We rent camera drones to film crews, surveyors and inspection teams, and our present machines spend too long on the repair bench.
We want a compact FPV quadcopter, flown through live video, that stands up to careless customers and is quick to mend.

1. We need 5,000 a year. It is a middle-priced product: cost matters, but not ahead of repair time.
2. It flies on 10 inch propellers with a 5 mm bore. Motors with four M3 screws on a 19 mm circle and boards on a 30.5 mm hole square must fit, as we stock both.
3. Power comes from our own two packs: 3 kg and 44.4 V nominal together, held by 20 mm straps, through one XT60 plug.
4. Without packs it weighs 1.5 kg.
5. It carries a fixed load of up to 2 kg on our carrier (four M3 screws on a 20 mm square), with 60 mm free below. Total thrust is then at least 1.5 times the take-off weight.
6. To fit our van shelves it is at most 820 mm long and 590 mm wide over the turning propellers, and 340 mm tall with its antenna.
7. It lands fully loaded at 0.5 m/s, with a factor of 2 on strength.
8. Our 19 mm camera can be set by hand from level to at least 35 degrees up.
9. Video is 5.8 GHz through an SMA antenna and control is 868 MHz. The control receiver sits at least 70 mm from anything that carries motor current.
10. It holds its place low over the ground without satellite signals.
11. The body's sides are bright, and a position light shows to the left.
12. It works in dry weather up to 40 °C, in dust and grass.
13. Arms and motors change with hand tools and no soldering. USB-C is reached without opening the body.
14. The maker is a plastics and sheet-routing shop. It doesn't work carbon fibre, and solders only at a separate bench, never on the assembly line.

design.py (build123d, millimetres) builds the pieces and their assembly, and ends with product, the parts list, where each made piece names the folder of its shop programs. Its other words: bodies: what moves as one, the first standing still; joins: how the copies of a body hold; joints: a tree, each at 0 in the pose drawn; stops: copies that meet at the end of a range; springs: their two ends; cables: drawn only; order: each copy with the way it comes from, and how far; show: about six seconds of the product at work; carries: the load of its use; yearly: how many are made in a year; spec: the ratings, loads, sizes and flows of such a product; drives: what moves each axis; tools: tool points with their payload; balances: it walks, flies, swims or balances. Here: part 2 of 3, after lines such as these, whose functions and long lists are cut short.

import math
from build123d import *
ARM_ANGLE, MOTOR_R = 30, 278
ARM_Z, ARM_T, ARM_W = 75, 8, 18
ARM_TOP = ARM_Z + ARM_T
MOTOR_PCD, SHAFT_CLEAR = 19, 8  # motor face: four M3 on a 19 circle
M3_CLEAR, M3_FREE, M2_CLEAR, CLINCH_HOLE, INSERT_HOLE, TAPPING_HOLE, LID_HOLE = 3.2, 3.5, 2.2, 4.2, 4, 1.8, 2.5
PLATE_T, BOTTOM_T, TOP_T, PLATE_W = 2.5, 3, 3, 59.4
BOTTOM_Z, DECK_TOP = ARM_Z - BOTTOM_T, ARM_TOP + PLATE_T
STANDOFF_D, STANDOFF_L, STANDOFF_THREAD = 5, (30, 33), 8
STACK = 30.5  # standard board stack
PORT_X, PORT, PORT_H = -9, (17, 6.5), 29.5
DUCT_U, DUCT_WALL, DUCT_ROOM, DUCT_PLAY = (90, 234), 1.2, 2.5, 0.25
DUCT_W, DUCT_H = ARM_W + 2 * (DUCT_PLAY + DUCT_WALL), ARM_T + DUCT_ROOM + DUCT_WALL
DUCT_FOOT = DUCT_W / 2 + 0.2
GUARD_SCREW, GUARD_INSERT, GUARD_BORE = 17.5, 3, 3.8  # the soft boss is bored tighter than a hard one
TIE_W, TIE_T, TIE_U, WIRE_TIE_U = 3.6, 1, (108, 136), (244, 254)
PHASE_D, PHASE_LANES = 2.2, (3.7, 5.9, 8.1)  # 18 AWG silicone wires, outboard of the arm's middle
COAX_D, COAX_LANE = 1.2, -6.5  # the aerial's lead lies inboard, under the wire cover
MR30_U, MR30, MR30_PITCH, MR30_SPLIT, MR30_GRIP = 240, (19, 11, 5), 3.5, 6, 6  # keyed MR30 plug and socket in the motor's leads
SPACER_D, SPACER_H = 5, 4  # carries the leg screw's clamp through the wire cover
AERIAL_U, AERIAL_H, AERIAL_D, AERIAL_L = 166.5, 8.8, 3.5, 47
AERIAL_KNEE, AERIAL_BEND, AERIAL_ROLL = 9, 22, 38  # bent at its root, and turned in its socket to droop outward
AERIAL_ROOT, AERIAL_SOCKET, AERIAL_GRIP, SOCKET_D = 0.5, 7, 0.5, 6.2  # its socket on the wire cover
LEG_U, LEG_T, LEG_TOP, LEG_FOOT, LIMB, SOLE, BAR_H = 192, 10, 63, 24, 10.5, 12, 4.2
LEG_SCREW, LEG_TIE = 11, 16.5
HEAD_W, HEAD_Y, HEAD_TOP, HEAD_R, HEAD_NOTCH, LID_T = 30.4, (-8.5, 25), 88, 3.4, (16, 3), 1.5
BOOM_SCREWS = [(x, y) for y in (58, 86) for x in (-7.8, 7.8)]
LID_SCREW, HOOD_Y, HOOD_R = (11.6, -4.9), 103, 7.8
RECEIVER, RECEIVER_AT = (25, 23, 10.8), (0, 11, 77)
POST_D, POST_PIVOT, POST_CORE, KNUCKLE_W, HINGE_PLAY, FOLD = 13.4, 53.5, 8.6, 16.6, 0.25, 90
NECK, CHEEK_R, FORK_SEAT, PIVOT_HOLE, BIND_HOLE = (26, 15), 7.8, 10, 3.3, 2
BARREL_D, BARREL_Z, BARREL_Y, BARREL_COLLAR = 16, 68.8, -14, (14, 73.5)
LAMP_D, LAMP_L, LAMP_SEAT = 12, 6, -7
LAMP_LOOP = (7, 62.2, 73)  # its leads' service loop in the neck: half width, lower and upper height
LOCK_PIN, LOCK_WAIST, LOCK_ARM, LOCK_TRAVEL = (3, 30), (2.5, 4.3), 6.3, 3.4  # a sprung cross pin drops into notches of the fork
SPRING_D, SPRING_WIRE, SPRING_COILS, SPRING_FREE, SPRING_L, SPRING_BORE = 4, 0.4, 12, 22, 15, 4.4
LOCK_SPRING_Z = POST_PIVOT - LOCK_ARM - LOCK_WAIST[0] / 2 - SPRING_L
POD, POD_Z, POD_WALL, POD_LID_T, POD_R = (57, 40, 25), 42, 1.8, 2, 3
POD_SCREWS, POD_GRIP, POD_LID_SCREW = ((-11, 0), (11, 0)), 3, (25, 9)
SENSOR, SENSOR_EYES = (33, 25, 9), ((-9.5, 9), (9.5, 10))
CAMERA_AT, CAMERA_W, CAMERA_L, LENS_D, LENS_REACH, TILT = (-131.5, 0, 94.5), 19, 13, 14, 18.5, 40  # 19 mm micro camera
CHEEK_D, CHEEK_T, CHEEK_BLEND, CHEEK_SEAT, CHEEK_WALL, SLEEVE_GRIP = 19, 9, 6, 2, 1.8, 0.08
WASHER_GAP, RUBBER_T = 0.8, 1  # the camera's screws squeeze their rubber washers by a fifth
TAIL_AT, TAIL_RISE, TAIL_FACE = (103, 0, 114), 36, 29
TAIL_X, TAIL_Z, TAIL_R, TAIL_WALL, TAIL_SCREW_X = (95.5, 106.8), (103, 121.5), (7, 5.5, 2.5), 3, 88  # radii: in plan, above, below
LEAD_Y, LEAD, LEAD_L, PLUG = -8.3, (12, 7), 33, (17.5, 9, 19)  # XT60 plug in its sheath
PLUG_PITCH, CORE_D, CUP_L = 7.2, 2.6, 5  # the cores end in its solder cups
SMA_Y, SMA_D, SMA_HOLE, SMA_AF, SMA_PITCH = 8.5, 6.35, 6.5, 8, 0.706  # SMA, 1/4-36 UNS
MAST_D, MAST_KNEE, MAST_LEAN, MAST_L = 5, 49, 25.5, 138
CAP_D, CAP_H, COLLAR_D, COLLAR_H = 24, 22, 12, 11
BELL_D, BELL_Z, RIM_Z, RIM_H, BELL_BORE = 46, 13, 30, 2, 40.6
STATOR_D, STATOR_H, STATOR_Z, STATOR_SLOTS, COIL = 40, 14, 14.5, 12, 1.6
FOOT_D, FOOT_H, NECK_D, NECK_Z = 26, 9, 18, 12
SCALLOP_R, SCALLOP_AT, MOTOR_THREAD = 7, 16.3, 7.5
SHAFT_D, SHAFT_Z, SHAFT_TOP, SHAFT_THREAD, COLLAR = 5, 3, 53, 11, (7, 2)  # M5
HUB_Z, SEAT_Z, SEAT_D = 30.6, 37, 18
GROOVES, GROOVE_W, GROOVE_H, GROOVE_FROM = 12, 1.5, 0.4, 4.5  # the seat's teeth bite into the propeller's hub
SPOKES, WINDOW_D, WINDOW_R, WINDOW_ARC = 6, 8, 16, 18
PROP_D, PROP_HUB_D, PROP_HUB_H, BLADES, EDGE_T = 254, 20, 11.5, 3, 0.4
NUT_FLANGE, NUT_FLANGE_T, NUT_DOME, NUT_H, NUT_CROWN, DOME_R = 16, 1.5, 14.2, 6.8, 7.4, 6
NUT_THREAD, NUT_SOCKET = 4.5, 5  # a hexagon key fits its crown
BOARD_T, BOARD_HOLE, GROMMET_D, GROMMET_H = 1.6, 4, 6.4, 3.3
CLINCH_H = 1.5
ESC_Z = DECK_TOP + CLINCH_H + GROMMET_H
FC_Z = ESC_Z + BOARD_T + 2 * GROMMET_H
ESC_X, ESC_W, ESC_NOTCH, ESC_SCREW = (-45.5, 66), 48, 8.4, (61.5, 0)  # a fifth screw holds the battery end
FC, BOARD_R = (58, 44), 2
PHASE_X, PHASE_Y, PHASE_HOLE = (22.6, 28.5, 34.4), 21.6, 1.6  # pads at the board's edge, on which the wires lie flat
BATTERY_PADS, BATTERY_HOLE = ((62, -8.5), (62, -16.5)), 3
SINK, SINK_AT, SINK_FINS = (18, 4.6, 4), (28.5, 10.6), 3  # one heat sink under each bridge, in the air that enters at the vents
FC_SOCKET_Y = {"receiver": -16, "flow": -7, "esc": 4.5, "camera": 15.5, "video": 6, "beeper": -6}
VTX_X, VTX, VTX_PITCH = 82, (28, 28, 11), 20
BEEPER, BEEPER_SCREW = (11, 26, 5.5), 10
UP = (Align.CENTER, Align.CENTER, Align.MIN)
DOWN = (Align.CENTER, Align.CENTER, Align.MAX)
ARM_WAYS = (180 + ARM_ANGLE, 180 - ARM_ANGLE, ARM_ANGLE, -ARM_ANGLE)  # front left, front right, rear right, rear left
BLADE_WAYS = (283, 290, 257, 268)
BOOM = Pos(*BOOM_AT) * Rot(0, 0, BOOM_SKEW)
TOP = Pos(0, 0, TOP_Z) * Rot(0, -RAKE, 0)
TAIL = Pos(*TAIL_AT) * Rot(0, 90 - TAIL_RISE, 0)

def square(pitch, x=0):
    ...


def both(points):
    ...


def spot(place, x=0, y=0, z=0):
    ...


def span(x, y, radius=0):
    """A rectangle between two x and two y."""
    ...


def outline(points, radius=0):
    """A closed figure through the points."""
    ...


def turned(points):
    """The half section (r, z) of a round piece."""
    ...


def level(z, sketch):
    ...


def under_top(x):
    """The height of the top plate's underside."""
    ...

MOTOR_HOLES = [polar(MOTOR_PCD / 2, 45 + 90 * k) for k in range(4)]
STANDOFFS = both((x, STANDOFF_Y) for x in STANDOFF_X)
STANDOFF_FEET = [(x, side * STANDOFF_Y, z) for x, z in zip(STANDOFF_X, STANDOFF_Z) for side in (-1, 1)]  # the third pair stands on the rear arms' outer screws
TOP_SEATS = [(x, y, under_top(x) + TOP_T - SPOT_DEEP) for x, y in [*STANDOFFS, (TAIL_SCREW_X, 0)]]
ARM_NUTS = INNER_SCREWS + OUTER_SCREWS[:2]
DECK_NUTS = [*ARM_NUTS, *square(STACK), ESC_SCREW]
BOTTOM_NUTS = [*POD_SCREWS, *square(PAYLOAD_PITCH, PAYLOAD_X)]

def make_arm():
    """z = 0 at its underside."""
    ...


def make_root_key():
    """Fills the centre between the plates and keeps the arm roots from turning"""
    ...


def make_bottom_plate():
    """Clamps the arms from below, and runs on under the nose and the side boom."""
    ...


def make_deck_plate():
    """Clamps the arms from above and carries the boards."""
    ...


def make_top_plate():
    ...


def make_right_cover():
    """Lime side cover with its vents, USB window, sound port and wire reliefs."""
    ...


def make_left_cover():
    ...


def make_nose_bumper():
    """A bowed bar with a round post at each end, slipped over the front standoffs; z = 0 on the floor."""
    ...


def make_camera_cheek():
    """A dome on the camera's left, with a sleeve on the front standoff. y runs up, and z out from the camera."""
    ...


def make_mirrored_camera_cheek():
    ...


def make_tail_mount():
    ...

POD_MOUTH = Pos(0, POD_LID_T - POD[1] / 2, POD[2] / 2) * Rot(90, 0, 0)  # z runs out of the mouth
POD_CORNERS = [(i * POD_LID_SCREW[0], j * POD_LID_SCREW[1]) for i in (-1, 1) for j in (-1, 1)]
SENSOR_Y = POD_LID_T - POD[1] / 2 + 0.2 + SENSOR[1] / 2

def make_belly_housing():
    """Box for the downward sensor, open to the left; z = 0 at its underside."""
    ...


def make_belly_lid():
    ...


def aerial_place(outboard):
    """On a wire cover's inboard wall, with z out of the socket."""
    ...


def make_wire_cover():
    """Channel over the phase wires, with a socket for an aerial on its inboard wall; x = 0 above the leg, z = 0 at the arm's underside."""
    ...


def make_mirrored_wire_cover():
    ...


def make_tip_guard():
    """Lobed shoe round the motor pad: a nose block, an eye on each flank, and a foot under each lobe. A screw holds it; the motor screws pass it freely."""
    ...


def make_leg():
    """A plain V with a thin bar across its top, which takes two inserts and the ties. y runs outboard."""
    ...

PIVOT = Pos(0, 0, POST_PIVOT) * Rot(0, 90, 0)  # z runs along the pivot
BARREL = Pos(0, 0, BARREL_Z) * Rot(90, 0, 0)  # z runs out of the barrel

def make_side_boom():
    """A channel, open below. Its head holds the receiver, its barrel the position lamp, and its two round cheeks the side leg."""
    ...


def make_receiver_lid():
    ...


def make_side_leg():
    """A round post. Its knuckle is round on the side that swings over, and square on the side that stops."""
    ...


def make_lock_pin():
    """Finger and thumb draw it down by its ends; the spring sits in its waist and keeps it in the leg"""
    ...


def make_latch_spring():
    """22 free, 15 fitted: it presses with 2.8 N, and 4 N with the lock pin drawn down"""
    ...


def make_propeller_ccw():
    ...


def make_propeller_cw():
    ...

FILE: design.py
def make_propeller_nut():
    """Smooth domed flange nut, M5, with a nylon patch in its thread."""
    r, crown = NUT_DOME / 2, NUT_CROWN / 2
    with BuildPart() as p:
        with BuildSketch(Plane.XZ) as s:
            with BuildLine():
                Polyline((crown, NUT_H), (0, NUT_H), (0, 0), (NUT_FLANGE / 2, 0), (NUT_FLANGE / 2, NUT_FLANGE_T), (r, NUT_FLANGE_T))
                RadiusArc((r, NUT_FLANGE_T), (crown, NUT_H), -DOME_R)
            make_face()
            fillet(s.vertices().group_by(Axis.X)[-1].sort_by(Axis.Y)[-1], 0.7)
        revolve(axis=Axis.Z)
        Hole(SHAFT_D / 2)
        add(hexagon(NUT_SOCKET + 0.05, NUT_THREAD, NUT_H), mode=Mode.SUBTRACT)
    return p.part


# ---- Boards

PHASE_PADS = [[(sx * x, sy * PHASE_Y) for x in PHASE_X] for sx, sy in ((-1, -1), (-1, 1), (1, 1), (1, -1))]


def make_speed_controller():
    with BuildPart() as p:
        with BuildSketch() as s:
            add(span(ESC_X, (-ESC_W / 2, ESC_W / 2)))
            with Locations(*STANDOFFS[4:6]):
                Circle(ESC_NOTCH / 2, mode=Mode.SUBTRACT)
            fillet(s.vertices(), BOARD_R / 2)
            for points, d in (([*square(STACK), ESC_SCREW], BOARD_HOLE), (sum(PHASE_PADS, []), PHASE_HOLE), (BATTERY_PADS, BATTERY_HOLE)):
                with Locations(*points):
                    Circle(d / 2, mode=Mode.SUBTRACT)
        extrude(amount=BOARD_T)
    return p.part


def make_flight_controller():
    with BuildPart() as p:
        with BuildSketch():
            RectangleRounded(*FC, BOARD_R)
            with Locations(*square(STACK)):
                Circle(BOARD_HOLE / 2, mode=Mode.SUBTRACT)
        extrude(amount=BOARD_T)
    return p.part


# ---- Bought units

TOOTH_W, YOKE_D, SHOE_T = 3, 19, 1.2


def make_motor_base():
    """The motor's fixed part: cross foot and stator iron, with the bearings inside."""
    with BuildPart() as p:
        revolve(turned([(0, 0), (FOOT_D / 2, 0), (FOOT_D / 2, FOOT_H), (NECK_D / 2, NECK_Z), (NECK_D / 2, STATOR_Z), (0, STATOR_Z)]), Axis.Z)
        with PolarLocations(SCALLOP_AT, 4):
            Cylinder(SCALLOP_R, NECK_Z, align=UP, mode=Mode.SUBTRACT)
        with BuildSketch(Plane.XY.offset(STATOR_Z)):
            Circle(STATOR_D / 2)
            Circle(STATOR_D / 2 - SHOE_T, mode=Mode.SUBTRACT)
            with PolarLocations(STATOR_D / 2, STATOR_SLOTS, start_angle=180 / STATOR_SLOTS):
                Rectangle(4 * SHOE_T, 2, mode=Mode.SUBTRACT)
            with PolarLocations(0, STATOR_SLOTS):
                Rectangle(STATOR_D / 2 - SHOE_T / 2, TOOTH_W, align=(Align.MIN, Align.CENTER))
            Circle(YOKE_D / 2)
        extrude(amount=STATOR_H)
        Hole(SHAFT_D / 2 + 0.03)
        Cylinder(SHAFT_CLEAR / 2, SHAFT_Z, align=UP, mode=Mode.SUBTRACT)
        with Locations(*MOTOR_HOLES):
            Cylinder(1.5, MOTOR_THREAD, align=UP, mode=Mode.SUBTRACT)
    return p.part


def make_bell():
    """The motor's turning part: magnet ring, spoked crown with the propeller's toothed seat, and shaft."""
    r, shaft, collar, top = BELL_D / 2, SHAFT_D / 2, COLLAR[0] / 2, RIM_Z + RIM_H
    with BuildPart() as p:
        revolve(turned([(0, SHAFT_Z - COLLAR[1]), (collar, SHAFT_Z - COLLAR[1]), (collar, SHAFT_Z - 0.05), (shaft, SHAFT_Z - 0.05), (shaft, HUB_Z - COLLAR[1]), (collar, HUB_Z - COLLAR[1]), (collar, HUB_Z),
                        (BELL_BORE / 2, HUB_Z), (BELL_BORE / 2, BELL_Z), (r - 0.6, BELL_Z), (r, BELL_Z + 0.6), (r, RIM_Z - 0.3), (r - 0.3, RIM_Z), (r, RIM_Z + 0.3), (r, top - 0.7), (r - 1, top + 0.3),
                        (SEAT_D / 2 + 2, top + 1.5), (SEAT_D / 2, SEAT_Z), (shaft, SEAT_Z), (shaft, SHAFT_TOP - 0.5), (shaft - 0.5, SHAFT_TOP), (0, SHAFT_TOP)]), Axis.Z)
        with BuildSketch(Plane.XY.offset(RIM_Z)):
            for k in range(SPOKES):
                SlotArc(Edge.make_circle(WINDOW_R, start_angle=k * 360 / SPOKES - WINDOW_ARC / 2, end_angle=k * 360 / SPOKES + WINDOW_ARC / 2), WINDOW_D)
        extrude(amount=SEAT_Z - RIM_Z, mode=Mode.SUBTRACT)
        with BuildSketch(Plane.XY.offset(SEAT_Z)):
            with PolarLocations(GROOVE_FROM + 3, GROOVES):
                SlotCenterToCenter(6, GROOVE_W)
        extrude(amount=-GROOVE_H, mode=Mode.SUBTRACT)
    return p.part


def make_stator_winding():
    """Twelve coils and the ring of links that joins them."""
    inner, outer = YOKE_D / 2 + 2.5, STATOR_D / 2 - SHOE_T - 0.6
    with BuildPart() as coil:
        with BuildSketch(Plane.YZ.offset(inner)):
            with Locations((0, STATOR_Z + STATOR_H / 2)):
                RectangleRounded(2 * TOOTH_W, STATOR_H + 2 * COIL, 1.5)
                Rectangle(TOOTH_W, STATOR_H, mode=Mode.SUBTRACT)
        extrude(amount=outer - inner)
    with BuildPart() as p:
        with PolarLocations(0, STATOR_SLOTS):
            add(coil.part)
        revolve(turned([(inner - 1.5, STATOR_Z - COIL + 0.3), (inner + 1, STATOR_Z - COIL + 0.3), (inner + 1, STATOR_Z - 0.3), (inner - 1.5, STATOR_Z - 0.3)]), Axis.Z)
    return p.part


def plug_section(inset=0):
    """An MR30 seen along the arm; two cut corners key it."""
    with BuildSketch() as s:
        add(span((inset - MR30[1] / 2, MR30[1] / 2 - inset), (inset, MR30[2] - inset)))
        chamfer(s.vertices().group_by(Axis.X)[0], 1.4 - inset / 2)
    return s.sketch


def make_motor_socket():
    """On the speed controller's leads; x runs toward the motor."""
    with BuildPart() as p:
        extrude(Plane.YZ * plug_section(), MR30_SPLIT)
        extrude(Plane.YZ.offset(MR30_SPLIT) * plug_section(0.7), MR30_GRIP)
    return p.part


def make_motor_plug():
    with BuildPart() as p:
        extrude(Plane.YZ.offset(MR30_SPLIT) * plug_section(), MR30[0] - MR30_SPLIT)
        extrude(Plane.YZ.offset(MR30_SPLIT) * plug_section(0.7), MR30_GRIP, mode=Mode.SUBTRACT)
    return p.part


def make_heat_sink():
    """Stuck on by its base at z = 0, with its fins hanging down along x."""
    length, width, height = SINK
    pitch = (width - 0.8) / (SINK_FINS - 1)
    with BuildPart() as p:
        Box(*SINK, align=DOWN)
        with Locations((0, 0, -0.7)):
            with GridLocations(1, pitch, 1, SINK_FINS - 1):
                Box(length, pitch - 0.8, height, align=DOWN, mode=Mode.SUBTRACT)
    return p.part


def make_standoff(length):
    with BuildPart() as p:
        Cylinder(STANDOFF_D / 2, length, align=UP)
        chamfer(p.edges().filter_by(GeomType.CIRCLE), 0.2)
        for z, align in ((0, UP), (length, DOWN)):
            with Locations((0, 0, z)):
                Cylinder(1.5, STANDOFF_THREAD, align=align, mode=Mode.SUBTRACT)
    return p.part


def make_position_lamp():
    """A potted lamp with a domed, smoked lens."""
    with BuildPart() as p:
        with BuildSketch(Plane.XZ):
            with BuildLine():
                Polyline((0, LAMP_L), (0, 0), (LAMP_D / 2, 0), (LAMP_D / 2, LAMP_L - 1.5), (LAMP_D / 2 - 1, LAMP_L - 1.5))
                TangentArc((0, LAMP_L), (LAMP_D / 2 - 1, LAMP_L - 1.5), tangent=(1, 0))
            make_face()
        revolve(axis=Axis.Z)
    return p.part


def ring(bore, outside, height):
    with BuildPart() as p:
        Cylinder(outside / 2, height, align=UP)
        Hole(bore / 2)
    return p.part


def make_spacer():
    return ring(M3_CLEAR, SPACER_D, SPACER_H)


def make_camera_washer():
    """Drawn at its free thickness."""
    return ring(M2_CLEAR, 5, RUBBER_T)


def make_insert(length=4):
    with BuildPart() as p:
        Cylinder(INSERT_HOLE / 2, length, align=DOWN)
        Hole(1.5)
    return p.part


def make_press_nut():
    with BuildPart() as p:
        Cylinder(2.8, CLINCH_H, align=UP)
        Cylinder(CLINCH_HOLE / 2, CLINCH_H, align=DOWN)
        Hole(1.5)
    return p.part


def hexagon(across, z0, z1):
    with BuildPart() as p:
        with BuildSketch(Plane.XY.offset(z0)):
            RegularPolygon(across / 2, 6, major_radius=False)
        extrude(amount=z1 - z0)
    return p.part


def make_lock_nut():
    with BuildPart() as p:
        add(hexagon(5.5, 0, 2.4))
        with Locations((0, 0, 2.4)):
            Cone(2.6, 2.2, 1.6, align=UP)
        Hole(1.5)
    return p.part


def make_button_screw(length):
    """ISO 7380, M3."""
    with BuildPart() as p:
        with BuildSketch(Plane.XZ):
            with BuildLine():
                Polyline((1.3, 1.65), (0, 1.65), (0, -length), (1.15, -length), (1.5, 0.36 - length), (1.5, 0), (2.85, 0), (2.85, 0.25))
                RadiusArc((2.85, 0.25), (1.3, 1.65), -3)
            make_face()
        revolve(axis=Axis.Z)
        add(hexagon(2, 0.6, 1.65), mode=Mode.SUBTRACT)
    return p.part


def make_cap_screw():
    """ISO 4762, M2 x 6."""
    with BuildPart() as p:
        Cylinder(1.9, 2, align=UP)
        Cylinder(1, 6, align=DOWN)
        add(hexagon(1.5, 0.9, 2), mode=Mode.SUBTRACT)
    return p.part


def make_lid_screw():
    """Pan head, 2.2 x 6.5, for plastics."""
    with BuildPart() as p:
        revolve(turned([(0, -6.5), (0.2, -6.5), (1.1, -4.74), (1.1, 0), (2.1, 0), (2.1, 1.06), (1.4, 1.83), (0, 1.83)]), Axis.Z)
        with Locations((0, 0, 1)):
            Box(2.2, 0.5, 1, align=UP, mode=Mode.SUBTRACT)
            Box(0.5, 2.2, 1, align=UP, mode=Mode.SUBTRACT)
    return p.part


def make_grommet():
    with BuildPart() as p:
        top = 2 * GROMMET_H + BOARD_T
        revolve(turned([(1.5, 0), (2.4, 0), (GROMMET_D / 2, GROMMET_H), (BOARD_HOLE / 2, GROMMET_H), (BOARD_HOLE / 2, top - GROMMET_H), (GROMMET_D / 2, top - GROMMET_H), (2.4, top), (1.5, top)]), Axis.Z)
    return p.part


def cable_tie(corners, head):
    """A closed tie round a bar along x, with its head on the upper edge; corners: the right half of what it goes round."""
    inside = outline([*corners, *((-y, z) for y, z in corners[::-1])])
    with BuildPart() as p:
        with BuildSketch(Plane.YZ):
            offset(inside, TIE_T)
            add(inside, mode=Mode.SUBTRACT)
        extrude(amount=TIE_W / 2, both=True)
        with Locations((0, head[0] + 1.5, head[1] - 1)):
            Box(TIE_W + 1.4, 3, 4.4)
    return p.part


def make_cover_tie():
    return cable_tie([(DUCT_FOOT, 0), (DUCT_W / 2, DUCT_H)], (DUCT_W / 2 + 0.1, DUCT_H))


def make_leg_tie():
    """Round wire cover, arm and the leg's bar."""
    return cable_tie([(LEG_T / 2, -BAR_H - 0.1), (DUCT_FOOT, 0), (DUCT_W / 2, DUCT_H)], (DUCT_W / 2 + 0.1, DUCT_H))


def make_wire_tie():
    return cable_tie([(ARM_W / 2, 0), (ARM_W / 2, ARM_T), (MR30[1] / 2, ARM_T + MR30[2])], (ARM_W / 2, ARM_T))


def make_camera():
    with BuildPart() as p:
        Box(CAMERA_L, CAMERA_W, CAMERA_W)
        fillet(p.edges().filter_by(Axis.X), 1.5)
        with Locations(Rot(0, -90, 0)):
            Cylinder(LENS_D / 2 - 1, LENS_REACH - 6, align=UP)
            with Locations((0, 0, CAMERA_L / 2)):
                Cylinder(LENS_D / 2 + 0.5, 3, align=UP)
            with Locations((0, 0, LENS_REACH)):
                Cylinder(LENS_D / 2, 6.5, align=DOWN)
                Cone(3.5, LENS_D / 2 - 1.5, 1, align=DOWN, mode=Mode.SUBTRACT)
        with Locations(*[Pos(0, side * CAMERA_W / 2) * Rot(-side * 90, 0, 0) for side in (-1, 1)]):
            Hole(1, 5)
    return p.part


def make_video_transmitter():
    """Board and finned case on four tapped feet."""
    with BuildPart() as p:
        extrude(level(2, span((-VTX[0] / 2, VTX[0] / 2), (-VTX[1] / 2, VTX[1] / 2), 2)), VTX[2] - 2)
        with Locations((0, 0, VTX[2])):
            with GridLocations(1, 3.5, 1, 7):
                Box(VTX[0], 2, 2.5, align=DOWN, mode=Mode.SUBTRACT)
        with Locations(*square(VTX_PITCH)):
            Cylinder(2.2, 2, align=UP)
            Cylinder(1, 4.5, align=UP, mode=Mode.SUBTRACT)
    return p.part


def make_beeper():
    with BuildPart() as p:
        extrude(span((-BEEPER[0] / 2, BEEPER[0] / 2), (-BEEPER[1] / 2, BEEPER[1] / 2), 2), -BEEPER[2])
        with Locations(*both([(0, BEEPER_SCREW)])):
            Hole(1.5, 4.5)
        with Locations((0, 0, -BEEPER[2])):
            Cylinder(1, 1, align=UP, mode=Mode.SUBTRACT)
    return p.part


def make_receiver():
    with BuildPart() as p:
        Box(*RECEIVER, align=UP)
        fillet(p.edges().filter_by(Axis.Z), 1)
    return p.part


def make_flow_sensor():
    with BuildPart() as p:
        Box(*SENSOR, align=UP)
        for x, d in SENSOR_EYES:
            with Locations((x, -SENSOR_Y)):
                Cone(d / 2, d / 4, 2, align=UP, mode=Mode.SUBTRACT)
    return p.part


def make_aerial():
    """It bends toward x."""
    tip = Pos(0, 0, AERIAL_KNEE) * Rot(0, AERIAL_BEND, 0) * Pos(0, 0, AERIAL_L)
    with BuildPart() as p:
        with BuildLine() as path:
            FilletPolyline((0, 0, AERIAL_ROOT), (0, 0, AERIAL_KNEE), tuple(tip.position), radius=8)
        with BuildSketch(Plane.XY.offset(AERIAL_ROOT)):
            Circle(AERIAL_D / 2)
        sweep(path=path.wire())
        fillet(p.edges().sort_by(Axis.Z)[-1], 1.4)
    return p.part


def make_battery_lead():
    """The sleeved end of the two 12 AWG leads."""
    with BuildPart() as p:
        with BuildSketch(Plane.XY.offset(-TAIL_WALL - 1)):
            SlotOverall(*LEAD)
        extrude(amount=LEAD_L + TAIL_WALL + 1)
        with Locations((0, 0, LEAD_L)):
            with GridLocations(PLUG_PITCH, 1, 2, 1):
                Cylinder(CORE_D / 2, CUP_L, align=UP)
        with BuildSketch(Plane.XY.offset(-TAIL_WALL)):  # a ring of heat-shrink behind the mount's wall takes the pull
            SlotOverall(LEAD[0] + 1.4, LEAD[1] + 1.4)
        extrude(amount=-1)
        with BuildSketch(Plane.XY.offset(LEAD_L)):
            SlotOverall(LEAD[0] + 3, LEAD[1] + 1)
        extrude(amount=-13)
        with BuildSketch():
            SlotOverall(LEAD[0] + 1.4, LEAD[1] + 1.4)
        extrude(amount=16)
    return p.part


def make_battery_plug():
    with BuildPart() as p:
        with BuildSketch() as s:
            Rectangle(*PLUG[:2])
            chamfer(s.vertices().group_by(Axis.X)[0], 2.5)
        extrude(amount=PLUG[2])
        fillet(p.edges(), 0.6)
        extrude(offset(s.sketch, 0.4, mode=Mode.PRIVATE), 1.2)  # rim at the sheath's foot
        with BuildSketch(Plane.XY.offset(PLUG[2])) as mouth:
            Rectangle(13.6, 6.2)
            chamfer(mouth.vertices().group_by(Axis.X)[0], 1.8)
            with GridLocations(PLUG_PITCH, 1, 2, 1):
                Circle(1.75, mode=Mode.SUBTRACT)
        extrude(amount=-8, mode=Mode.SUBTRACT)
        with GridLocations(PLUG_PITCH, 1, 2, 1):
            Cylinder(CORE_D / 2 + 0.05, CUP_L, align=UP, mode=Mode.SUBTRACT)
    return p.part


SMA_OUT, SMA_NUT_T = 8, 2


def make_sma_socket():
    with BuildPart() as p:
        add(hexagon(SMA_AF, -TAIL_WALL - 2, -TAIL_WALL))
        with Locations((0, 0, -TAIL_WALL)):
            Cylinder(SMA_D / 2, TAIL_WALL + SMA_OUT, align=UP)
            Cylinder(1.8, 7, align=DOWN)
    return p.part


def make_sma_nut():
    with BuildPart() as p:
        add(hexagon(SMA_AF, 0, SMA_NUT_T))
        Hole(SMA_D / 2)
    return p.part


def make_antenna():
    """SMA plug, semi-rigid mast bent up at its knee, and the cap over the circularly polarised element."""
    bend = 90 - TAIL_RISE - MAST_LEAN
    top = Pos(0, 0, MAST_KNEE) * Rot(0, -bend, 0) * Pos(0, 0, MAST_L)
    with BuildPart() as p:
        with BuildLine() as path:
            FilletPolyline((0, 0, SMA_OUT + 1), (0, 0, MAST_KNEE), tuple((top * Pos(0, 0, 1)).position), radius=15)
        with BuildSketch(Plane.XY.offset(SMA_OUT + 1)):
            Circle(MAST_D / 2)
        sweep(path=path.wire())
        add(hexagon(SMA_AF, SMA_NUT_T + 1, SMA_OUT + 3))
        Cylinder(SMA_D / 2, SMA_OUT, align=UP, mode=Mode.SUBTRACT)
        with BuildSketch(Plane(top * Plane.XZ.location)) as cap:
            add(outline([(0, 0), (COLLAR_D / 2, 0), (COLLAR_D / 2, COLLAR_H), (CAP_D / 2, COLLAR_H), (CAP_D / 2, COLLAR_H + CAP_H), (5, COLLAR_H + CAP_H), (4.5, COLLAR_H + CAP_H + 1), (0, COLLAR_H + CAP_H + 1)]))
            fillet(cap.vertices().group_by(Axis.X)[-1], 2)
        revolve(axis=Axis(Plane(top).origin, Plane(top).z_dir))
    return p.part


# ---- Places

FLIP = Rot(180, 0, 0)
ARMS = [Rot(0, 0, way) for way in ARM_WAYS]
OUTBOARD = (1, -1, 1, -1)  # for each arm, the way along its own y that leads away from the body's long axis
MOTORS = [arm * Pos(MOTOR_R, 0, ARM_TOP) for arm in ARMS]
ROTORS = [Pos(motor.position) * Rot(0, 0, way) for motor, way in zip(MOTORS, BLADE_WAYS)]
LEGS = [arm * Pos(LEG_U, 0, 0) * Rot(0, 0, 90 - 90 * out) for arm, out in zip(ARMS, OUTBOARD)]
DUCTS = [arm * Pos(LEG_U, 0, ARM_Z) for arm in ARMS]
AERIALS = [DUCTS[k] * aerial_place(OUTBOARD[k]) * Rot(0, 0, OUTBOARD[k] * (AERIAL_ROLL - 90)) for k in (1, 2)]  # the left arms' sockets are spare, for the relay radio
GUARDS = [motor * Pos(0, 0, -ARM_T) for motor in MOTORS]
LOCK_SPRING = BOOM * Pos(0, 0, LOCK_SPRING_Z)
CHEEKS = [Pos(*CAMERA_AT) * Pos(0, side * CAMERA_W / 2) * Rot(-side * 90, 0, 0) for side in (-1, 1)]
POD_LID = Pos(0, 0, POD_Z) * POD_MOUTH
SENSOR_AT = Pos(0, SENSOR_Y, POD_Z + POD_WALL + 0.25)


if __name__ == "__main__":
    arm, guard, leg = make_arm(), make_tip_guard(), make_leg()
    duct, mirrored_duct = make_wire_cover(), make_mirrored_wire_cover()
    base, winding, bell, nut = make_motor_base(), make_stator_winding(), make_bell(), make_propeller_nut()
    standoff, long_standoff = (make_standoff(length) for length in STANDOFF_L)
    spacer, heat_sink = make_spacer(), make_heat_sink()
    clockwise, anticlockwise = make_propeller_cw(), make_propeller_ccw()
    m3 = {length: make_button_screw(length) for length in (6, 8, 12, 14, 16, 20, 25)}
    m2, lid_screw, lock_nut, press_nut, insert = make_cap_screw(), make_lid_screw(), make_lock_nut(), make_press_nut(), make_insert()
    grommet, cover_tie, leg_tie, wire_tie, aerial = make_grommet(), make_cover_tie(), make_leg_tie(), make_wire_tie(), make_aerial()
    ends = (-1, 1)
    assembly = Compound(children=[
        Pos(0, 0, ARM_TOP) * make_deck_plate(),  # Deck plate-1
        Pos(0, 0, ARM_Z) * make_root_key(),  # Root key-1
        Pos(0, 0, BOTTOM_Z) * make_bottom_plate(),  # Bottom plate-1
        TOP * make_top_plate(),  # Top plate-1
        *[at * Pos(0, 0, ARM_Z) * arm for at in ARMS],  # Arm
        *[Pos(x, y, DECK_TOP) * press_nut for x, y in DECK_NUTS],  # Press nut
        *[Pos(x, y, BOTTOM_Z) * FLIP * m3[16] for x, y in ARM_NUTS],  # Arm screw

        *[Pos(x, y, BOTTOM_Z) * FLIP * m3[20] for x, y in STANDOFFS[4:6]],  # Long arm screw
        *[Pos(*foot) * standoff for foot in STANDOFF_FEET[:2] + STANDOFF_FEET[4:6]],  # Standoff
        *[Pos(*foot) * long_standoff for foot in STANDOFF_FEET[2:4] + STANDOFF_FEET[6:]],  # Long standoff
        *[Pos(x, y, BOTTOM_Z) * FLIP * m3[8] for x, y in STANDOFFS[:4]],  # Deck screw
        *[Pos(x, y, ARM_TOP) * FLIP * m3[8] for x, y in STANDOFFS[6:]],  # Deck screw
        *[Pos(*seat) * m3[8] for seat in TOP_SEATS],  # Top screw
        Pos(0, 0, 0) * make_left_cover(),  # Left cover-1
        Pos(0, 0, 0) * make_right_cover(),  # Right cover-1
        Pos(0, 0, ARM_Z) * make_nose_bumper(),  # Nose bumper-1
        CHEEKS[0] * make_camera_cheek(),  # Camera cheek-1
        CHEEKS[1] * make_mirrored_camera_cheek(),  # Mirrored camera cheek-1
        Pos(*CAMERA_AT) * make_camera(),  # Camera-1
        *[at * Pos(0, 0, CHEEK_SEAT + WASHER_GAP) * m2 for at in CHEEKS],  # Camera screw
        *[at * Pos(0, 0, CHEEK_SEAT + (WASHER_GAP - RUBBER_T) / 2) * make_camera_washer() for at in CHEEKS],  # Camera washer
        *[Pos(x, y, ARM_TOP) * FLIP * m3[25] for x, y in square(STACK)],  # Stack screw
        Pos(*ESC_SCREW, ARM_TOP) * FLIP * m3[20],  # Board screw-1
        *[Pos(x, y, z - GROMMET_H) * grommet for z in (ESC_Z, FC_Z) for x, y in square(STACK)],  # Grommet
        Pos(*ESC_SCREW, ESC_Z - GROMMET_H) * grommet,  # Grommet-9
        *[Pos(i * SINK_AT[0], j * SINK_AT[1], ESC_Z) * heat_sink for i in ends for j in ends],  # Heat sink
        Pos(0, 0, ESC_Z) * make_speed_controller(),  # Speed controller-1
        Pos(0, 0, FC_Z) * make_flight_controller(),  # Flight controller-1
        *[Pos(x, y, FC_Z + BOARD_T + GROMMET_H) * lock_nut for x, y in square(STACK)],  # Stack nut
        Pos(*ESC_SCREW, ESC_Z + BOARD_T + GROMMET_H) * lock_nut,  # Stack nut-5
        Pos(VTX_X, 0, DECK_TOP) * make_video_transmitter(),  # Video transmitter-1
        *[Pos(x, y, ARM_TOP) * FLIP * m2 for x, y in square(VTX_PITCH, VTX_X)],  # Transmitter screw
        TOP * Pos(PORT_X, 0, 0) * make_beeper(),  # Beeper-1
        *[TOP * Pos(PORT_X, side * BEEPER_SCREW, TOP_T) * m3[6] for side in ends],  # Beeper screw
        Pos(0, 0, 0) * make_tail_mount(),  # Tail mount-1
        TAIL * Pos(0, LEAD_Y, 0) * make_battery_lead(),  # Battery lead-1
        TAIL * Pos(0, LEAD_Y, LEAD_L) * make_battery_plug(),  # Battery plug-1
        TAIL * Pos(0, SMA_Y, 0) * make_sma_socket(),  # SMA socket-1
        TAIL * Pos(0, SMA_Y, 0) * make_sma_nut(),  # SMA nut-1
        TAIL * Pos(0, SMA_Y, 0) * make_antenna(),  # Antenna-1
        Pos(0, 0, POD_Z) * make_belly_housing(),  # Belly housing-1
        POD_LID * make_belly_lid(),  # Belly lid-1
        SENSOR_AT * make_flow_sensor(),  # Flow sensor-1
        *[Pos(x, y, ARM_Z) * press_nut for x, y in BOTTOM_NUTS],  # Press nut
        *[Pos(x, y, BOTTOM_Z - POD_GRIP) * FLIP * m3[8] for x, y in POD_SCREWS],  # Belly screw
        BOOM * make_side_boom(),  # Side boom-1
        BOOM * Pos(*RECEIVER_AT) * make_receiver(),  # Receiver-1
        BOOM * Pos(0, 0, HEAD_TOP) * make_receiver_lid(),  # Receiver lid-1
        BOOM * BARREL * Pos(0, 0, -LAMP_SEAT) * make_position_lamp(),  # Position lamp-1
        *[BOOM * Pos(x, y, BOTTOM_Z) * FLIP * m3[8] for x, y in BOOM_SCREWS],  # Boom screw
        *[POD_LID * Pos(x, y, POD_LID_T) * lid_screw for x, y in POD_CORNERS],  # Lid screw
        *[BOOM * Pos(side * LID_SCREW[0], LID_SCREW[1], HEAD_TOP + LID_T) * lid_screw for side in ends],  # Lid screw
        BOOM * make_side_leg(),  # Side leg-1
        BOOM * PIVOT * Pos(0, 0, FORK_SEAT) * m3[25],  # Side pivot screw-1
        BOOM * PIVOT * Pos(0, 0, -FORK_SEAT) * FLIP * lock_nut,  # Pivot nut-1
        BOOM * PIVOT * Pos(LOCK_ARM, 0, 0) * make_lock_pin(),  # Lock pin-1
        LOCK_SPRING * make_latch_spring(),  # Latch spring-1
        *[at * duct for at in DUCTS[0::2]],  # Wire cover
        *[at * mirrored_duct for at in DUCTS[1::2]],  # Mirrored wire cover
        *[at * leg for at in LEGS],  # Leg
        *[at * Pos(side * LEG_SCREW, 0, ARM_TOP) * spacer for at in LEGS for side in ends],  # Spacer
        *[at * Pos(side * LEG_SCREW, 0, ARM_TOP + SPACER_H) * m3[16] for at in LEGS for side in ends],  # Leg screw
        *[at * Pos(side * LEG_SCREW, 0, ARM_Z) * insert for at in LEGS for side in ends],  # Insert
        *[BOOM * Pos(x, y, ARM_Z) * FLIP * insert for x, y in BOOM_SCREWS],  # Insert
        Pos(TAIL_SCREW_X, 0, under_top(TAIL_SCREW_X - INSERT_HOLE / 2)) * insert,  # Insert-13
        *[at * Pos(GUARD_SCREW, 0, 0) * make_insert(GUARD_INSERT) for at in GUARDS],  # Guard insert
        *[at * aerial for at in AERIALS],  # Aerial
        *[at * Pos(out * (u - LEG_U), 0, ARM_Z) * cover_tie for at, out in zip(LEGS, OUTBOARD) for u in TIE_U],  # Cover tie
        *[at * Pos(side * LEG_TIE, 0, ARM_Z) * leg_tie for at in LEGS for side in ends],  # Leg tie
        *[at * Pos(out * (u - LEG_U), 0, ARM_Z) * wire_tie for at, out in zip(LEGS, OUTBOARD) for u in WIRE_TIE_U],  # Wire tie
        *[at * Pos(MR30_U, 0, ARM_TOP) * make_motor_socket() for at in ARMS],  # Motor socket
        *[at * Pos(MR30_U, 0, ARM_TOP) * make_motor_plug() for at in ARMS],  # Motor plug
        *[at * guard for at in GUARDS],  # Tip guard
        *[at * Pos(GUARD_SCREW, 0, 0) * m3[12] for at in MOTORS],  # Guard screw
        *[at * Pos(x, y, 0) * FLIP * m3[14] for at in GUARDS for x, y in MOTOR_HOLES],  # Motor screw
        *[at * base for at in MOTORS],  # Motor base
        *[at * winding for at in MOTORS],  # Stator winding
        *[at * bell for at in ROTORS],  # Bell
        *[at * Pos(0, 0, SEAT_Z) * clockwise for at in ROTORS[0::2]],  # Propeller CW
        *[at * Pos(0, 0, SEAT_Z) * anticlockwise for at in ROTORS[1::2]],  # Propeller CCW
        *[at * Pos(0, 0, SEAT_Z + PROP_HUB_H) * nut for at in ROTORS],  # Propeller nut
    ])


# ---- The product

def made(name, material, finish, threads=()):
    return {name: {"folder": name.lower().replace(" ", "_"), "material": material, "finish": finish, **({"threads": list(threads)} if threads else {})}}


def unit(name, finish, material, grams, threads=(), **more):
    return {"bought": name, "finish": finish, "material": material, "grams": grams, **({"threads": list(threads)} if threads else {}), **more}


def thread(d, pitch, start, end, male=False):
    return {"male": male, "d": d, "pitch": pitch, "from": list(start), "to": list(end)}


def copies(name, first, last=None):
    return [f"{name}-{k}" for k in range(first, (last or first) + 1)]


def share(name, k, each):
    """The copies that belong to arm k."""
    return copies(name, (k - 1) * each + 1, k * each)


LAMINATE, CARBON = "G10 laminate", "#1b1b1d plastic"
BLACK, ANODISED = "#161617 plastic", "#151517 anodised"
SCREWS = {"Arm screw": 16, "Long arm screw": 20, "Deck screw": 8, "Top screw": 8, "Stack screw": 25, "Beeper screw": 6, "Belly screw": 8, "Boom screw": 8,
          "Board screw": 20, "Side pivot screw": 25, "Leg screw": 16, "Motor screw": 14, "Guard screw": 12}
MOTOR = "brushless outrunner motor 4014, 12 slots, 14 poles, 300 KV, 12 cells, 20 A, balanced, M5 shaft"
MOTOR_PLUGS = "MR30 three-pole plug and socket, black, 15 A, 30 A for seconds"
PIGTAIL, BULKHEAD = "XT60 battery plug with sleeved 12 AWG leads, 60 A, 100 A for seconds", "SMA bulkhead socket with nut and coax pigtail"
PIECES = {}
for name in ("Arm", "Bottom plate", "Deck plate", "Root key", "Top plate"):
    PIECES |= made(name, LAMINATE, CARBON)
for name in ("Leg", "Side boom", "Side leg", "Receiver lid", "Belly housing", "Belly lid"):
    PIECES |= made(name, "PA6-GF30", BLACK)
for name in ("Wire cover", "Mirrored wire cover", "Camera cheek", "Mirrored camera cheek"):
    PIECES |= made(name, "PA6", BLACK)
for name in ("Tip guard", "Nose bumper", "Tail mount"):
    PIECES |= made(name, "TPU", BLACK)
for name in ("Left cover", "Right cover"):
    PIECES |= made(name, "ASA", "#9cb814 plastic")
for name in ("Speed controller", "Flight controller"):
    PIECES |= made(name, "FR4", "#1d3f8a plastic")
for name, length in zip(("Standoff", "Long standoff"), STANDOFF_L):
    PIECES[name] = unit(f"round aluminium standoff M3 x {length}, 5 across, tapped at both ends", ANODISED, "aluminium", round(0.043 * length, 1),
                        [thread(3, 0.5, (0, 0, 0), (0, 0, STANDOFF_THREAD)), thread(3, 0.5, (0, 0, length), (0, 0, length - STANDOFF_THREAD))])
PIECES |= made("Latch spring", "stainless steel 304", "stainless steel")
PIECES |= made("Lock pin", "alloy steel 42CrMo4", "blackened steel")
PIECES |= {name: {"bought": f"ISO7380 M3x{length}", "finish": "blackened steel"} for name, length in SCREWS.items()}
PIECES |= {
    "Camera screw": {"bought": "ISO4762 M2x6", "finish": "blackened steel"},
    "Transmitter screw": {"bought": "ISO4762 M2x6", "finish": "blackened steel"},
    "Lid screw": {"bought": "TAPPING 2.2x6.5", "finish": "blackened steel"},
    "Press nut": unit("knurled broaching nut M3 for laminate plate, 4.2 hole", "zinc steel", "steel", 0.3, [thread(3, 0.5, (0, 0, CLINCH_H), (0, 0, -CLINCH_H))]),
    "Stack nut": {"bought": "ISO10511 M3"},
    "Pivot nut": {"bought": "ISO10511 M3", "finish": "blackened steel"},
    "Spacer": unit("aluminium spacer 3.2 x 5 x 4", ANODISED, "aluminium", 0.13),
    "Propeller nut": unit("domed flange lock nut M5 for propellers, hexagon socket, nylon patch", "#a9bd55 anodised", "aluminium", 1.7, [thread(5, 0.8, (0, 0, 0), (0, 0, NUT_THREAD))]),
    "Insert": {"bought": "INSERT M3x4"},
    "Guard insert": {"bought": f"INSERT M3x{GUARD_INSERT}"},
    "Camera washer": unit("EPDM rubber washer 2.2 x 5 x 1, 70 Shore A", "black rubber", "rubber", 0.02),
    "Propeller CW": unit("three-blade propeller 10 x 5, clockwise, 5 mm bore", "#48484a plastic", "PA6-GF30", 19),
    "Propeller CCW": unit("three-blade propeller 10 x 5, anticlockwise, 5 mm bore", "#48484a plastic", "PA6-GF30", 19),
    "Motor base": unit(MOTOR, ANODISED, "aluminium", 66, [thread(3, 0.5, (x, y, 0), (x, y, MOTOR_THREAD)) for x, y in MOTOR_HOLES]),
    "Stator winding": unit(MOTOR, "copper", "copper", 27),
    "Bell": unit(MOTOR, ANODISED, "steel", 57, [thread(5, 0.8, (0, 0, SHAFT_TOP), (0, 0, SHAFT_TOP - SHAFT_THREAD), True)]),
    "Motor plug": unit(MOTOR_PLUGS, BLACK, "PA6", 1.3),
    "Motor socket": unit(MOTOR_PLUGS, BLACK, "PA6", 1.3),
    "Heat sink": unit("finned aluminium heat sink 18 x 4.6 x 4 with insulating thermal tape", ANODISED, "aluminium", 0.5),
    "Grommet": unit("silicone board grommet M3 for a 4 mm hole", "#c8b820 rubber", "silicone", 0.15),
    "Cover tie": unit("cable tie 3.6 x 100", BLACK, "PA6", 0.4, flexible=True),
    "Leg tie": unit("cable tie 3.6 x 120", BLACK, "PA6", 0.45, flexible=True),
    "Wire tie": unit("cable tie 3.6 x 100, cut short", BLACK, "PA6", 0.35, flexible=True),
    "Camera": unit("FPV micro camera 19 mm, 5 V 0.5 W", BLACK, "ABS", 9, [thread(2, 0.4, (0, side * CAMERA_W / 2, 0), (0, side * (CAMERA_W / 2 - 5), 0)) for side in (-1, 1)]),
    "Video transmitter": unit("5.8 GHz video transmitter with heat sink, 9 V 4 W", ANODISED, "aluminium", 14, [thread(2, 0.4, (x, y, 0), (x, y, 4.5)) for x, y in square(VTX_PITCH)]),
    "Beeper": unit("lost-model beeper 5 V 0.3 W", "#c8c8c0 plastic", "ABS", 3, [thread(3, 0.5, (0, side * BEEPER_SCREW, 0), (0, side * BEEPER_SCREW, -4.5)) for side in (-1, 1)]),
    "Receiver": unit("868 MHz diversity receiver 5 V 0.5 W", "#0c0c0c plastic", "ABS", 5),
    "Aerial": unit("868 MHz rubber stub aerial with coax and U.FL plug", "black rubber", "TPE", 2),
    "Position lamp": unit("potted LED position lamp 12 mm, smoked lens, 5 V 0.3 W", "#08090c plastic", "PC", 1),
    "Flow sensor": unit("optical-flow and range sensor 5 V 0.5 W", BLACK, "ABS", 6),
    "Battery lead": unit(PIGTAIL, "black rubber", "silicone", 8),
    "Battery plug": unit(PIGTAIL, "#e6c210 plastic", "PA6", 5),
    "SMA socket": unit(BULKHEAD, "brass", "brass", 3, [thread(SMA_D, SMA_PITCH, (0, 0, SMA_OUT), (0, 0, -1), True)]),
    "SMA nut": unit("SMA panel nut 1/4-36", "blackened steel", "brass", 0.4, [thread(SMA_D, SMA_PITCH, (0, 0, 0), (0, 0, SMA_NUT_T))]),
    "Antenna": unit("5.8 GHz circularly polarised mast antenna, SMA", "#0e0e0f plastic", "PC", 20, [thread(SMA_D, SMA_PITCH, (0, 0, SMA_NUT_T + 1), (0, 0, SMA_OUT))]),
}


def cable(d, finish, corners, first="frame"):
    """A lead along straight runs, bent at three diameters and a little more at each corner."""
    points = [Vector(*c) for c in corners]
    ways = [(b - a).normalized() for a, b in zip(points, points[1:])]
    through = [(points[0], ways[0])]
    for corner, a, b in zip(points[1:], ways, ways[1:]):
        back = 3.15 * d * math.tan(math.radians(a.get_angle(b)) / 2)
        through += [(corner - a * back, a), (corner + b * back, b)]
    through.append((points[-1], ways[-1]))
    return {"d": d, "finish": finish, "through": [["frame" if k else first, [round(v, 2) for v in p], [round(v, 3) for v in way]] for k, (p, way) in enumerate(through)]}


def on_arm(k, u, outboard, z):
    return spot(ARMS[k], u, OUTBOARD[k] * outboard, z)


def motor_leads(k):
    """From the winding down to the plug on the arm."""
    return [cable(PHASE_D, "black rubber", [on_arm(k, u, i * MR30_PITCH * spread, z) for u, spread, z in
                                            ((MOTOR_R - 11.5, 0.7, ARM_TOP + STATOR_Z - COIL), (MOTOR_R - 11.5, 1, MR30_Z), (MR30_U + MR30[0], 1, MR30_Z))]) for i in (-1, 0, 1)]


def phase_wires(k):
    """From the socket along the arm, under the wire cover and through the side cover's relief, to lie flat on the edge pads."""
    (x, y), lying, flat, wires = PHASE_PADS[k][0], ARM_TOP + PHASE_D / 2 + 0.1, ESC_TOP + PHASE_D / 2 + 0.1, []
    sx, sy = math.copysign(1, x), math.copysign(1, y)
    front = ([(66.8, 42.8, lying), (66.8, 21.6, lying), (49, 21.6, flat)], [(64.4, 44, lying), (64.4, 24.4, lying), (49, 24.4, flat), (32, 24.4, flat)],
             [(62, 45.2, lying), (62, 27, lying), (49, 27, flat), (28.5, 27, flat)])
    rear = ([(42.2, 33.2, lying), (38.4, 26.3, flat)], [(39.7, 34.8, lying), (35.6, 26.2, flat)], [(37.2, 36.3, lying), (32.8, 26.6, flat)])
    for i, lane, inside, pad in zip((-1, 0, 1), PHASE_LANES, front if sx < 0 else rear, PHASE_PADS[k][::-1]):
        along = [(MR30_U, i * MR30_PITCH, MR30_Z), (DUCT_U[1] + 1, i * MR30_PITCH, lying), (DUCT_U[1] - 4, i * MR30_PITCH, lying), (LEG_U + LEG_TIE, lane, lying)]
        along += [(DUCT_U[0] - 7, lane, lying)] * (sx > 0)
        path = [on_arm(k, *corner) for corner in along] + [(sx * a, sy * b, z) for a, b, z in inside]
        wires.append(cable(PHASE_D, "black rubber", [*path, (*pad, flat)]))
    return wires


def socket(name, end=-1):
    """The mouth of one of the flight controller's keyed sockets, at its front or rear edge."""
    return end * FC[0] / 2, FC_SOCKET_Y[name], SOCKET_Z


def through_boom(beside):
    """From the receiver through the boom and its cowl, over the phase wires and through the left cover's relief."""
    boom = [spot(BOOM, beside, along, height) for along, height in ((RECEIVER_AT[1] + RECEIVER[1] / 2, 79.5), (HOOD_Y - 4, 79.5), (HOOD_Y + 4, ON_DECK))]
    return [*boom, (beside - 67.5, -26, ON_DECK)]


def lamp_lead(beside, finish):
    """Its loop lets the receiver be plugged outside its pocket."""
    half, low, high = LAMP_LOOP
    out = math.copysign(half, beside)
    loop = ((beside, -2, BARREL_Z), (beside, -2, low), (out, -2, low), (out, 2, high), (beside, 2, high))
    return cable(1, finish, [spot(BOOM, *corner) for corner in ((beside, LAMP_SEAT, BARREL_Z), *loop, (beside, 2, RECEIVER_AT[2]))])


def receiver_pair(beside, finish):
    x, y, z = socket("receiver")
    return cable(1.5, finish, [*through_boom(beside), (beside - 67, y - beside, 97), (-50, y - beside, z), (x, y - beside, z)])


def aerial_lead(beside, k, across):
    """Across the body, out through a relief of the right cover, and under the wire cover to the aerial's socket."""
    lane = [on_arm(k, u, COAX_LANE, ARM_TOP + COAX_D / 2 + 0.1) for u in (DUCT_U[0] - 3, AERIAL_U - 15)]
    return cable(COAX_D, "black rubber", [*through_boom(beside), *across, *lane, *(spot(AERIALS[k - 1], z=z) for z in (-4.4, AERIAL_ROOT))])


ESC_TOP, SOCKET_Z, MR30_Z, ON_DECK = ESC_Z + BOARD_T, FC_Z + BOARD_T + 1.5, ARM_TOP + MR30[2] / 2, DECK_TOP + 1.1
# Supply rails
#   44.4 V (50.4 V full): two 6S packs in series (not fitted), XT60 plug, 12 AWG leads, speed controller. A hover takes 18 A, or 31 A with the 2 kg load;
#     full thrust takes 64 A and 80 A peak, both for seconds. A 51 V suppressor and four 220 uF hybrid capacitors (16 A of ripple) lie across it;
#     they charge through resistors that a switch then bridges, so the plug doesn't arc.
#   12 V 0.3 A and 3.3 V 0.1 A: two converters on the speed controller, the first rated 100 V, for its gate drivers and processors.
#   9 V 1.5 A, 5 V 2 A and 3.3 V 0.3 A: converters and regulator on the flight controller, fed at 44.4 V through a 1 A fuse, the eight-way lead and a second suppressor.
# Loads
#   Rotors 1 to 4, 16 A each and 20 A peak: one bridge of six 80 V switches each, three 18 AWG wires, an MR30 plug. They brake through the bridge and are sensed by back-EMF.
#     Each bridge has a shunt: its processor holds 20 A and ends any pulse at 24 A. The four currents' sum goes to the flight controller in the eight-way lead.
#   Camera, receiver, flow sensor and beeper: 5 V, each on its own keyed socket of the flight controller. Video transmitter: 9 V, likewise.
#   Position lamp: 5 V 60 mA, two cores from a switched output of the receiver.
#   Stop: the radio's arming switch and its failsafe cut the four throttle signals; pulling the battery plug cuts everything.
CABLES = [
    *[wire for k in range(4) for wire in motor_leads(k) + phase_wires(k)],
    cable(4.5, "red rubber", [(*BATTERY_PADS[0], ESC_TOP), (*BATTERY_PADS[0], 112), spot(TAIL, -2.4, LEAD_Y + 0.6, -10.4), spot(TAIL, -2.4, LEAD_Y, -TAIL_WALL - 1)]),
    cable(4.5, "black rubber", [(*BATTERY_PADS[1], ESC_TOP), (*BATTERY_PADS[1], 109.5), spot(TAIL, 2.4, LEAD_Y - 0.4, -11.5), spot(TAIL, 2.4, LEAD_Y, -TAIL_WALL - 1)]),
    cable(1.2, "white plastic", [(ESC_X[0], 0, ESC_TOP + 1.5), (-53, 0, ESC_TOP + 1.5), (-53, FC_SOCKET_Y["esc"], SOCKET_Z), socket("esc")]),  # flat, eight ways
    cable(1.6, "yellow plastic", [(CAMERA_AT[0] + CAMERA_L / 2, 0, CAMERA_AT[2]), (-100, 0, CAMERA_AT[2]), (-84, 2, 88), (-60, FC_SOCKET_Y["camera"], SOCKET_Z), socket("camera")], "camera"),
    cable(2, "yellow plastic", [socket("video", 1), (36, 6, SOCKET_Z), (43, 7, 110.5), (68, 7, 110.5), (74, 5.25, DECK_TOP + VTX[2])]),
    cable(1.2, "black rubber", [(76, 12.5, DECK_TOP + VTX[2]), (78, 12, 101.5), spot(TAIL, 0, SMA_Y, -15), spot(TAIL, 0, SMA_Y, -TAIL_WALL - 7)]),
    cable(1.2, "red plastic", [socket("beeper", 1), (35, -6, SOCKET_Z), (35, -6, 109.5), (PORT_X + BEEPER[0] / 2, -6, 109.5)]),
    cable(2, "white plastic", [(0, 0, SENSOR_AT.position.Z + SENSOR[2]), (0, 0, 87.2), (-42, 0, 87.2), (-55, FC_SOCKET_Y["flow"], 87.2), (-55, FC_SOCKET_Y["flow"], SOCKET_Z), socket("flow")]),
    receiver_pair(-0.8, "red plastic"),  # supply
    receiver_pair(0.8, "black plastic"),  # serial line
    lamp_lead(-0.6, "red plastic"),
    lamp_lead(0.6, "black plastic"),
    aerial_lead(-2.2, 1, [(-70, -8, ON_DECK), (-70, 20, ARM_TOP + 1), (-70, 34.5, ARM_TOP + 1)]),
    aerial_lead(2.2, 2, [(-65, -8, ON_DECK), (-65, 14, ON_DECK), (-46, 20.3, ON_DECK), (49, 20.3, ON_DECK), (49, 35.3, ON_DECK)]),
]

ROTOR_NAMES = ("front left rotor", "front right rotor", "rear right rotor", "rear left rotor")
PROPELLERS = ("Propeller CW-1", "Propeller CCW-1", "Propeller CW-2", "Propeller CCW-2")
WIRE_COVERS = ("Wire cover-1", "Mirrored wire cover-1", "Wire cover-2", "Mirrored wire cover-2")
STANDOFF_COPIES = [copy for first in (1, 3) for name in ("Standoff", "Long standoff") for copy in copies(name, first, first + 1)]
SPINS = (-1, 1, -1, 1)
RPM, RATED, PEAK, THRUST = 11700, 0.5, 0.62, 27  # 300 KV at 44.4 V; N m at 16 and 20 A; N
ABOVE, BELOW, LEFT = [0, 0, 1], [0, 0, -1], [0, -1, 0]


def way(place, x=0, y=0, z=0):
    return [round(v, 4) for v in (place * Pos(x, y, z)).position - place.position]


def put(names, direction=None, travel=40, **more):
    return {"put": [names] if isinstance(names, str) else names, **({"from": direction, "travel": travel} if direction else {}), **more}


def motor_steps(k):
    n = k + 1
    return [{"group": f"guard {n}", "steps": [put(f"Tip guard-{n}"), put(f"Guard insert-{n}", ABOVE)]}, put(f"@guard {n}", BELOW), put(f"Guard screw-{n}", ABOVE),
            put([f"{name}-{n}" for name in ("Motor base", "Stator winding", "Bell")], ABOVE), put(share("Motor screw", n, 4), BELOW)]


def leg_steps(k):
    n = k + 1
    aerial = [put(f"Aerial-{k}", way(AERIALS[k - 1], z=1), 15)] if k in (1, 2) else []
    return [{"group": f"leg {n}", "steps": [put(f"Leg-{n}"), put(share("Insert", n, 2), ABOVE)]}, put([f"Motor socket-{n}", f"Motor plug-{n}"], way(LEGS[k], y=1), 20),
            put(WIRE_COVERS[k], ABOVE, 15), put(f"@leg {n}", BELOW), put(share("Spacer", n, 2), ABOVE), put(share("Leg screw", n, 2), ABOVE), *aerial]


ORDER = [  # the speed controller comes from the bench with its motor and battery leads soldered on, and nothing is soldered in the frame
    put("Deck plate-1"), put(copies("Press nut", 1, 11), ABOVE), put([*copies("Stack screw", 1, 4), "Board screw-1"], BELOW), put("Root key-1", BELOW), put(copies("Arm", 1, 4), BELOW),
    {"group": "post", "steps": [put("Side leg-1"), put("Latch spring-1", ABOVE), put("Lock pin-1", way(BOOM, 1))]},
    {"group": "boom", "steps": [put("Side boom-1"), put(copies("Insert", 9, 12), BELOW), put("Position lamp-1", way(BOOM, y=-1)), put("Pivot nut-1", way(BOOM, -1)), put("@post", BELOW),
                                put("Side pivot screw-1", way(BOOM, 1))]},
    {"group": "underside", "steps": [put("Bottom plate-1"), put(copies("Press nut", 12, 17), ABOVE), put("@boom", ABOVE, 90), put(copies("Boom screw", 1, 4), BELOW)]},
    put("@underside", BELOW), put(copies("Arm screw", 1, 6), BELOW), put(STANDOFF_COPIES, ABOVE), put(copies("Long arm screw", 1, 2) + copies("Deck screw", 1, 6), BELOW),
    put("Video transmitter-1", ABOVE), put(copies("Transmitter screw", 1, 4), BELOW),
    *[step for k in range(4) for step in motor_steps(k)],
    put("Belly housing-1", BELOW), put(copies("Belly screw", 1, 2), BELOW), put("Flow sensor-1", LEFT), put("Belly lid-1", LEFT), put(copies("Lid screw", 1, 4), LEFT),
    {"group": "lower board", "steps": [put("Speed controller-1"), put([*copies("Grommet", 1, 4), "Grommet-9"], ABOVE, 12), put(copies("Heat sink", 1, 4), BELOW)]}, put("@lower board", ABOVE),
    {"group": "upper board", "steps": [put("Flight controller-1"), put(copies("Grommet", 5, 8), ABOVE, 12)]}, put("@upper board", ABOVE), put(copies("Stack nut", 1, 5), ABOVE),
    *[step for k in range(4) for step in leg_steps(k)],
    put(copies("Cover tie", 1, 8) + copies("Leg tie", 1, 8) + copies("Wire tie", 1, 8), in_place="tied"),
    put("Receiver-1", ABOVE), put("Receiver lid-1", ABOVE), put(copies("Lid screw", 5, 6), ABOVE),
    {"group": "eye", "steps": [put("Camera-1"), *[put(copy, way(CHEEKS[k], z=1), 20) for k, cheek in enumerate(("Camera cheek-1", "Mirrored camera cheek-1"))
                                                  for copy in (cheek, f"Camera washer-{k + 1}", f"Camera screw-{k + 1}")]]},
    put("Nose bumper-1", ABOVE), put("@eye", ABOVE),
    {"group": "tail", "steps": [put("Tail mount-1"), put("Insert-13", ABOVE), put("SMA socket-1", way(TAIL, z=-1), 30), put("SMA nut-1", way(TAIL, z=1), 15)]},
    put("@tail", ABOVE), put(["Battery lead-1", "Battery plug-1"], way(TAIL, 1), 22), put(["Left cover-1", "Right cover-1"], ABOVE, 50),
    {"group": "lid", "steps": [put("Top plate-1"), put("Beeper-1", way(TOP, z=-1)), put(copies("Beeper screw", 1, 2), way(TOP, z=1))]}, put("@lid", ABOVE), put(copies("Top screw", 1, 9), ABOVE),
    put("Antenna-1", way(TAIL, z=1), 15), put(list(PROPELLERS), ABOVE), put(copies("Propeller nut", 1, 4), ABOVE),
]

BODIES = {"frame": ["Deck plate-1"], "camera": ["Camera-1", *copies("Camera screw", 1, 2), *copies("Camera washer", 1, 2)], "side leg": ["Side leg-1"], "side latch": ["Lock pin-1"]}
JOINS = [[copy, host, "press"] for name, first, last, host in (("Press nut", 1, 11, "Deck plate-1"), ("Press nut", 12, 17, "Bottom plate-1"), ("Insert", 9, 12, "Side boom-1"), ("Insert", 13, 13, "Tail mount-1"))
         for copy in copies(name, first, last)]
JOINS += [["Battery lead-1", "Battery plug-1", "solder"], ["Battery lead-1", "Tail mount-1", "snap"], ["Position lamp-1", "Side boom-1", "glue"]]
JOINS += [["Camera cheek-1", "Standoff-1", "press"], ["Mirrored camera cheek-1", "Standoff-2", "press"]]
JOINS += [[f"Aerial-{k}", WIRE_COVERS[k], "press"] for k in (1, 2)] + [[sink, "Speed controller-1", "glue"] for sink in copies("Heat sink", 1, 4)]
LOCKED = (("Arm screw", copies("Press nut", 1, 6)), ("Stack screw", copies("Press nut", 7, 10)), ("Board screw", ["Press nut-11"]), ("Belly screw", copies("Press nut", 12, 13)),
          ("Long arm screw", STANDOFF_COPIES[4:6]), ("Deck screw", STANDOFF_COPIES[:4] + STANDOFF_COPIES[6:]), ("Top screw", STANDOFF_COPIES + ["Insert-13"]),
          ("Leg screw", copies("Insert", 1, 8)), ("Boom screw", copies("Insert", 9, 12)), ("Transmitter screw", 4 * ["Video transmitter-1"]), ("Beeper screw", 2 * ["Beeper-1"]),
          ("Motor screw", sorted(4 * copies("Motor base", 1, 4))), ("Guard screw", copies("Guard insert", 1, 4)), ("Camera screw", 2 * ["Camera-1"]), ("SMA nut", ["SMA socket-1"]))
JOINS += [[f"{name}-{n}", host, "glue"] for name, hosts in LOCKED for n, host in enumerate(hosts, 1)]
JOINTS = [
    {"name": "camera tilt", "type": "hinge", "on": "frame", "moves": "camera", "at": list(CAMERA_AT), "axis": [0, 1, 0], "range": [0, TILT], "holds_by": ["Camera washer-1", "Camera cheek-1"]},
    {"name": "side leg", "type": "hinge", "on": "frame", "moves": "side leg", "at": spot(BOOM, z=POST_PIVOT), "axis": way(BOOM, 1), "range": [0, FOLD], "lifted": True,
     "after": {"side latch": LOCK_TRAVEL}, "holds_by": ["Lock pin-1", "Side boom-1"]},
    {"name": "side latch", "type": "slide", "on": "side leg", "moves": "side latch", "at": spot(BOOM, z=POST_PIVOT - LOCK_ARM), "axis": BELOW, "range": [0, LOCK_TRAVEL]},
]
STOPS = [{"joint": "side leg", "at": at, "between": ["Side leg-1", "Side boom-1"]} for at in (0, FOLD)]
STOPS += [{"joint": "side latch", "at": at, "between": ["Lock pin-1", "Side leg-1"]} for at in (0, LOCK_TRAVEL)]
STOPS += [{"joint": "camera tilt", "at": at, "between": ["Camera-1", "Camera cheek-1"]} for at in (0, TILT)]
SPRINGS = [{"copy": "Latch spring-1", "from": ["side leg", spot(LOCK_SPRING)], "to": ["side latch", spot(LOCK_SPRING, z=SPRING_L)]}]
for k, rotor_name in enumerate(ROTOR_NAMES):
    n = k + 1
    BODIES[rotor_name] = [f"Bell-{n}", f"Propeller nut-{n}", PROPELLERS[k]]
    JOINS += [[f"Guard insert-{n}", f"Tip guard-{n}", "press"], *[[copy, f"Leg-{n}", "press"] for copy in share("Insert", n, 2)]]
    JOINS += [[copy, WIRE_COVERS[k], "tie"] for copy in share("Cover tie", n, 2) + share("Leg tie", n, 2)]
    JOINS += [[copy, f"{host}-{n}", "tie"] for copy, plug in zip(share("Wire tie", n, 2), ("Motor socket", "Motor plug")) for host in ("Arm", plug)]
    JOINTS += [{"name": rotor_name, "type": "hinge", "on": "frame", "moves": rotor_name, "at": spot(MOTORS[k], z=STATOR_Z), "axis": [0, 0, SPINS[k]]}]


def flying(turns):
    return {name: 360 * t for name, t in zip(ROTOR_NAMES, turns)}
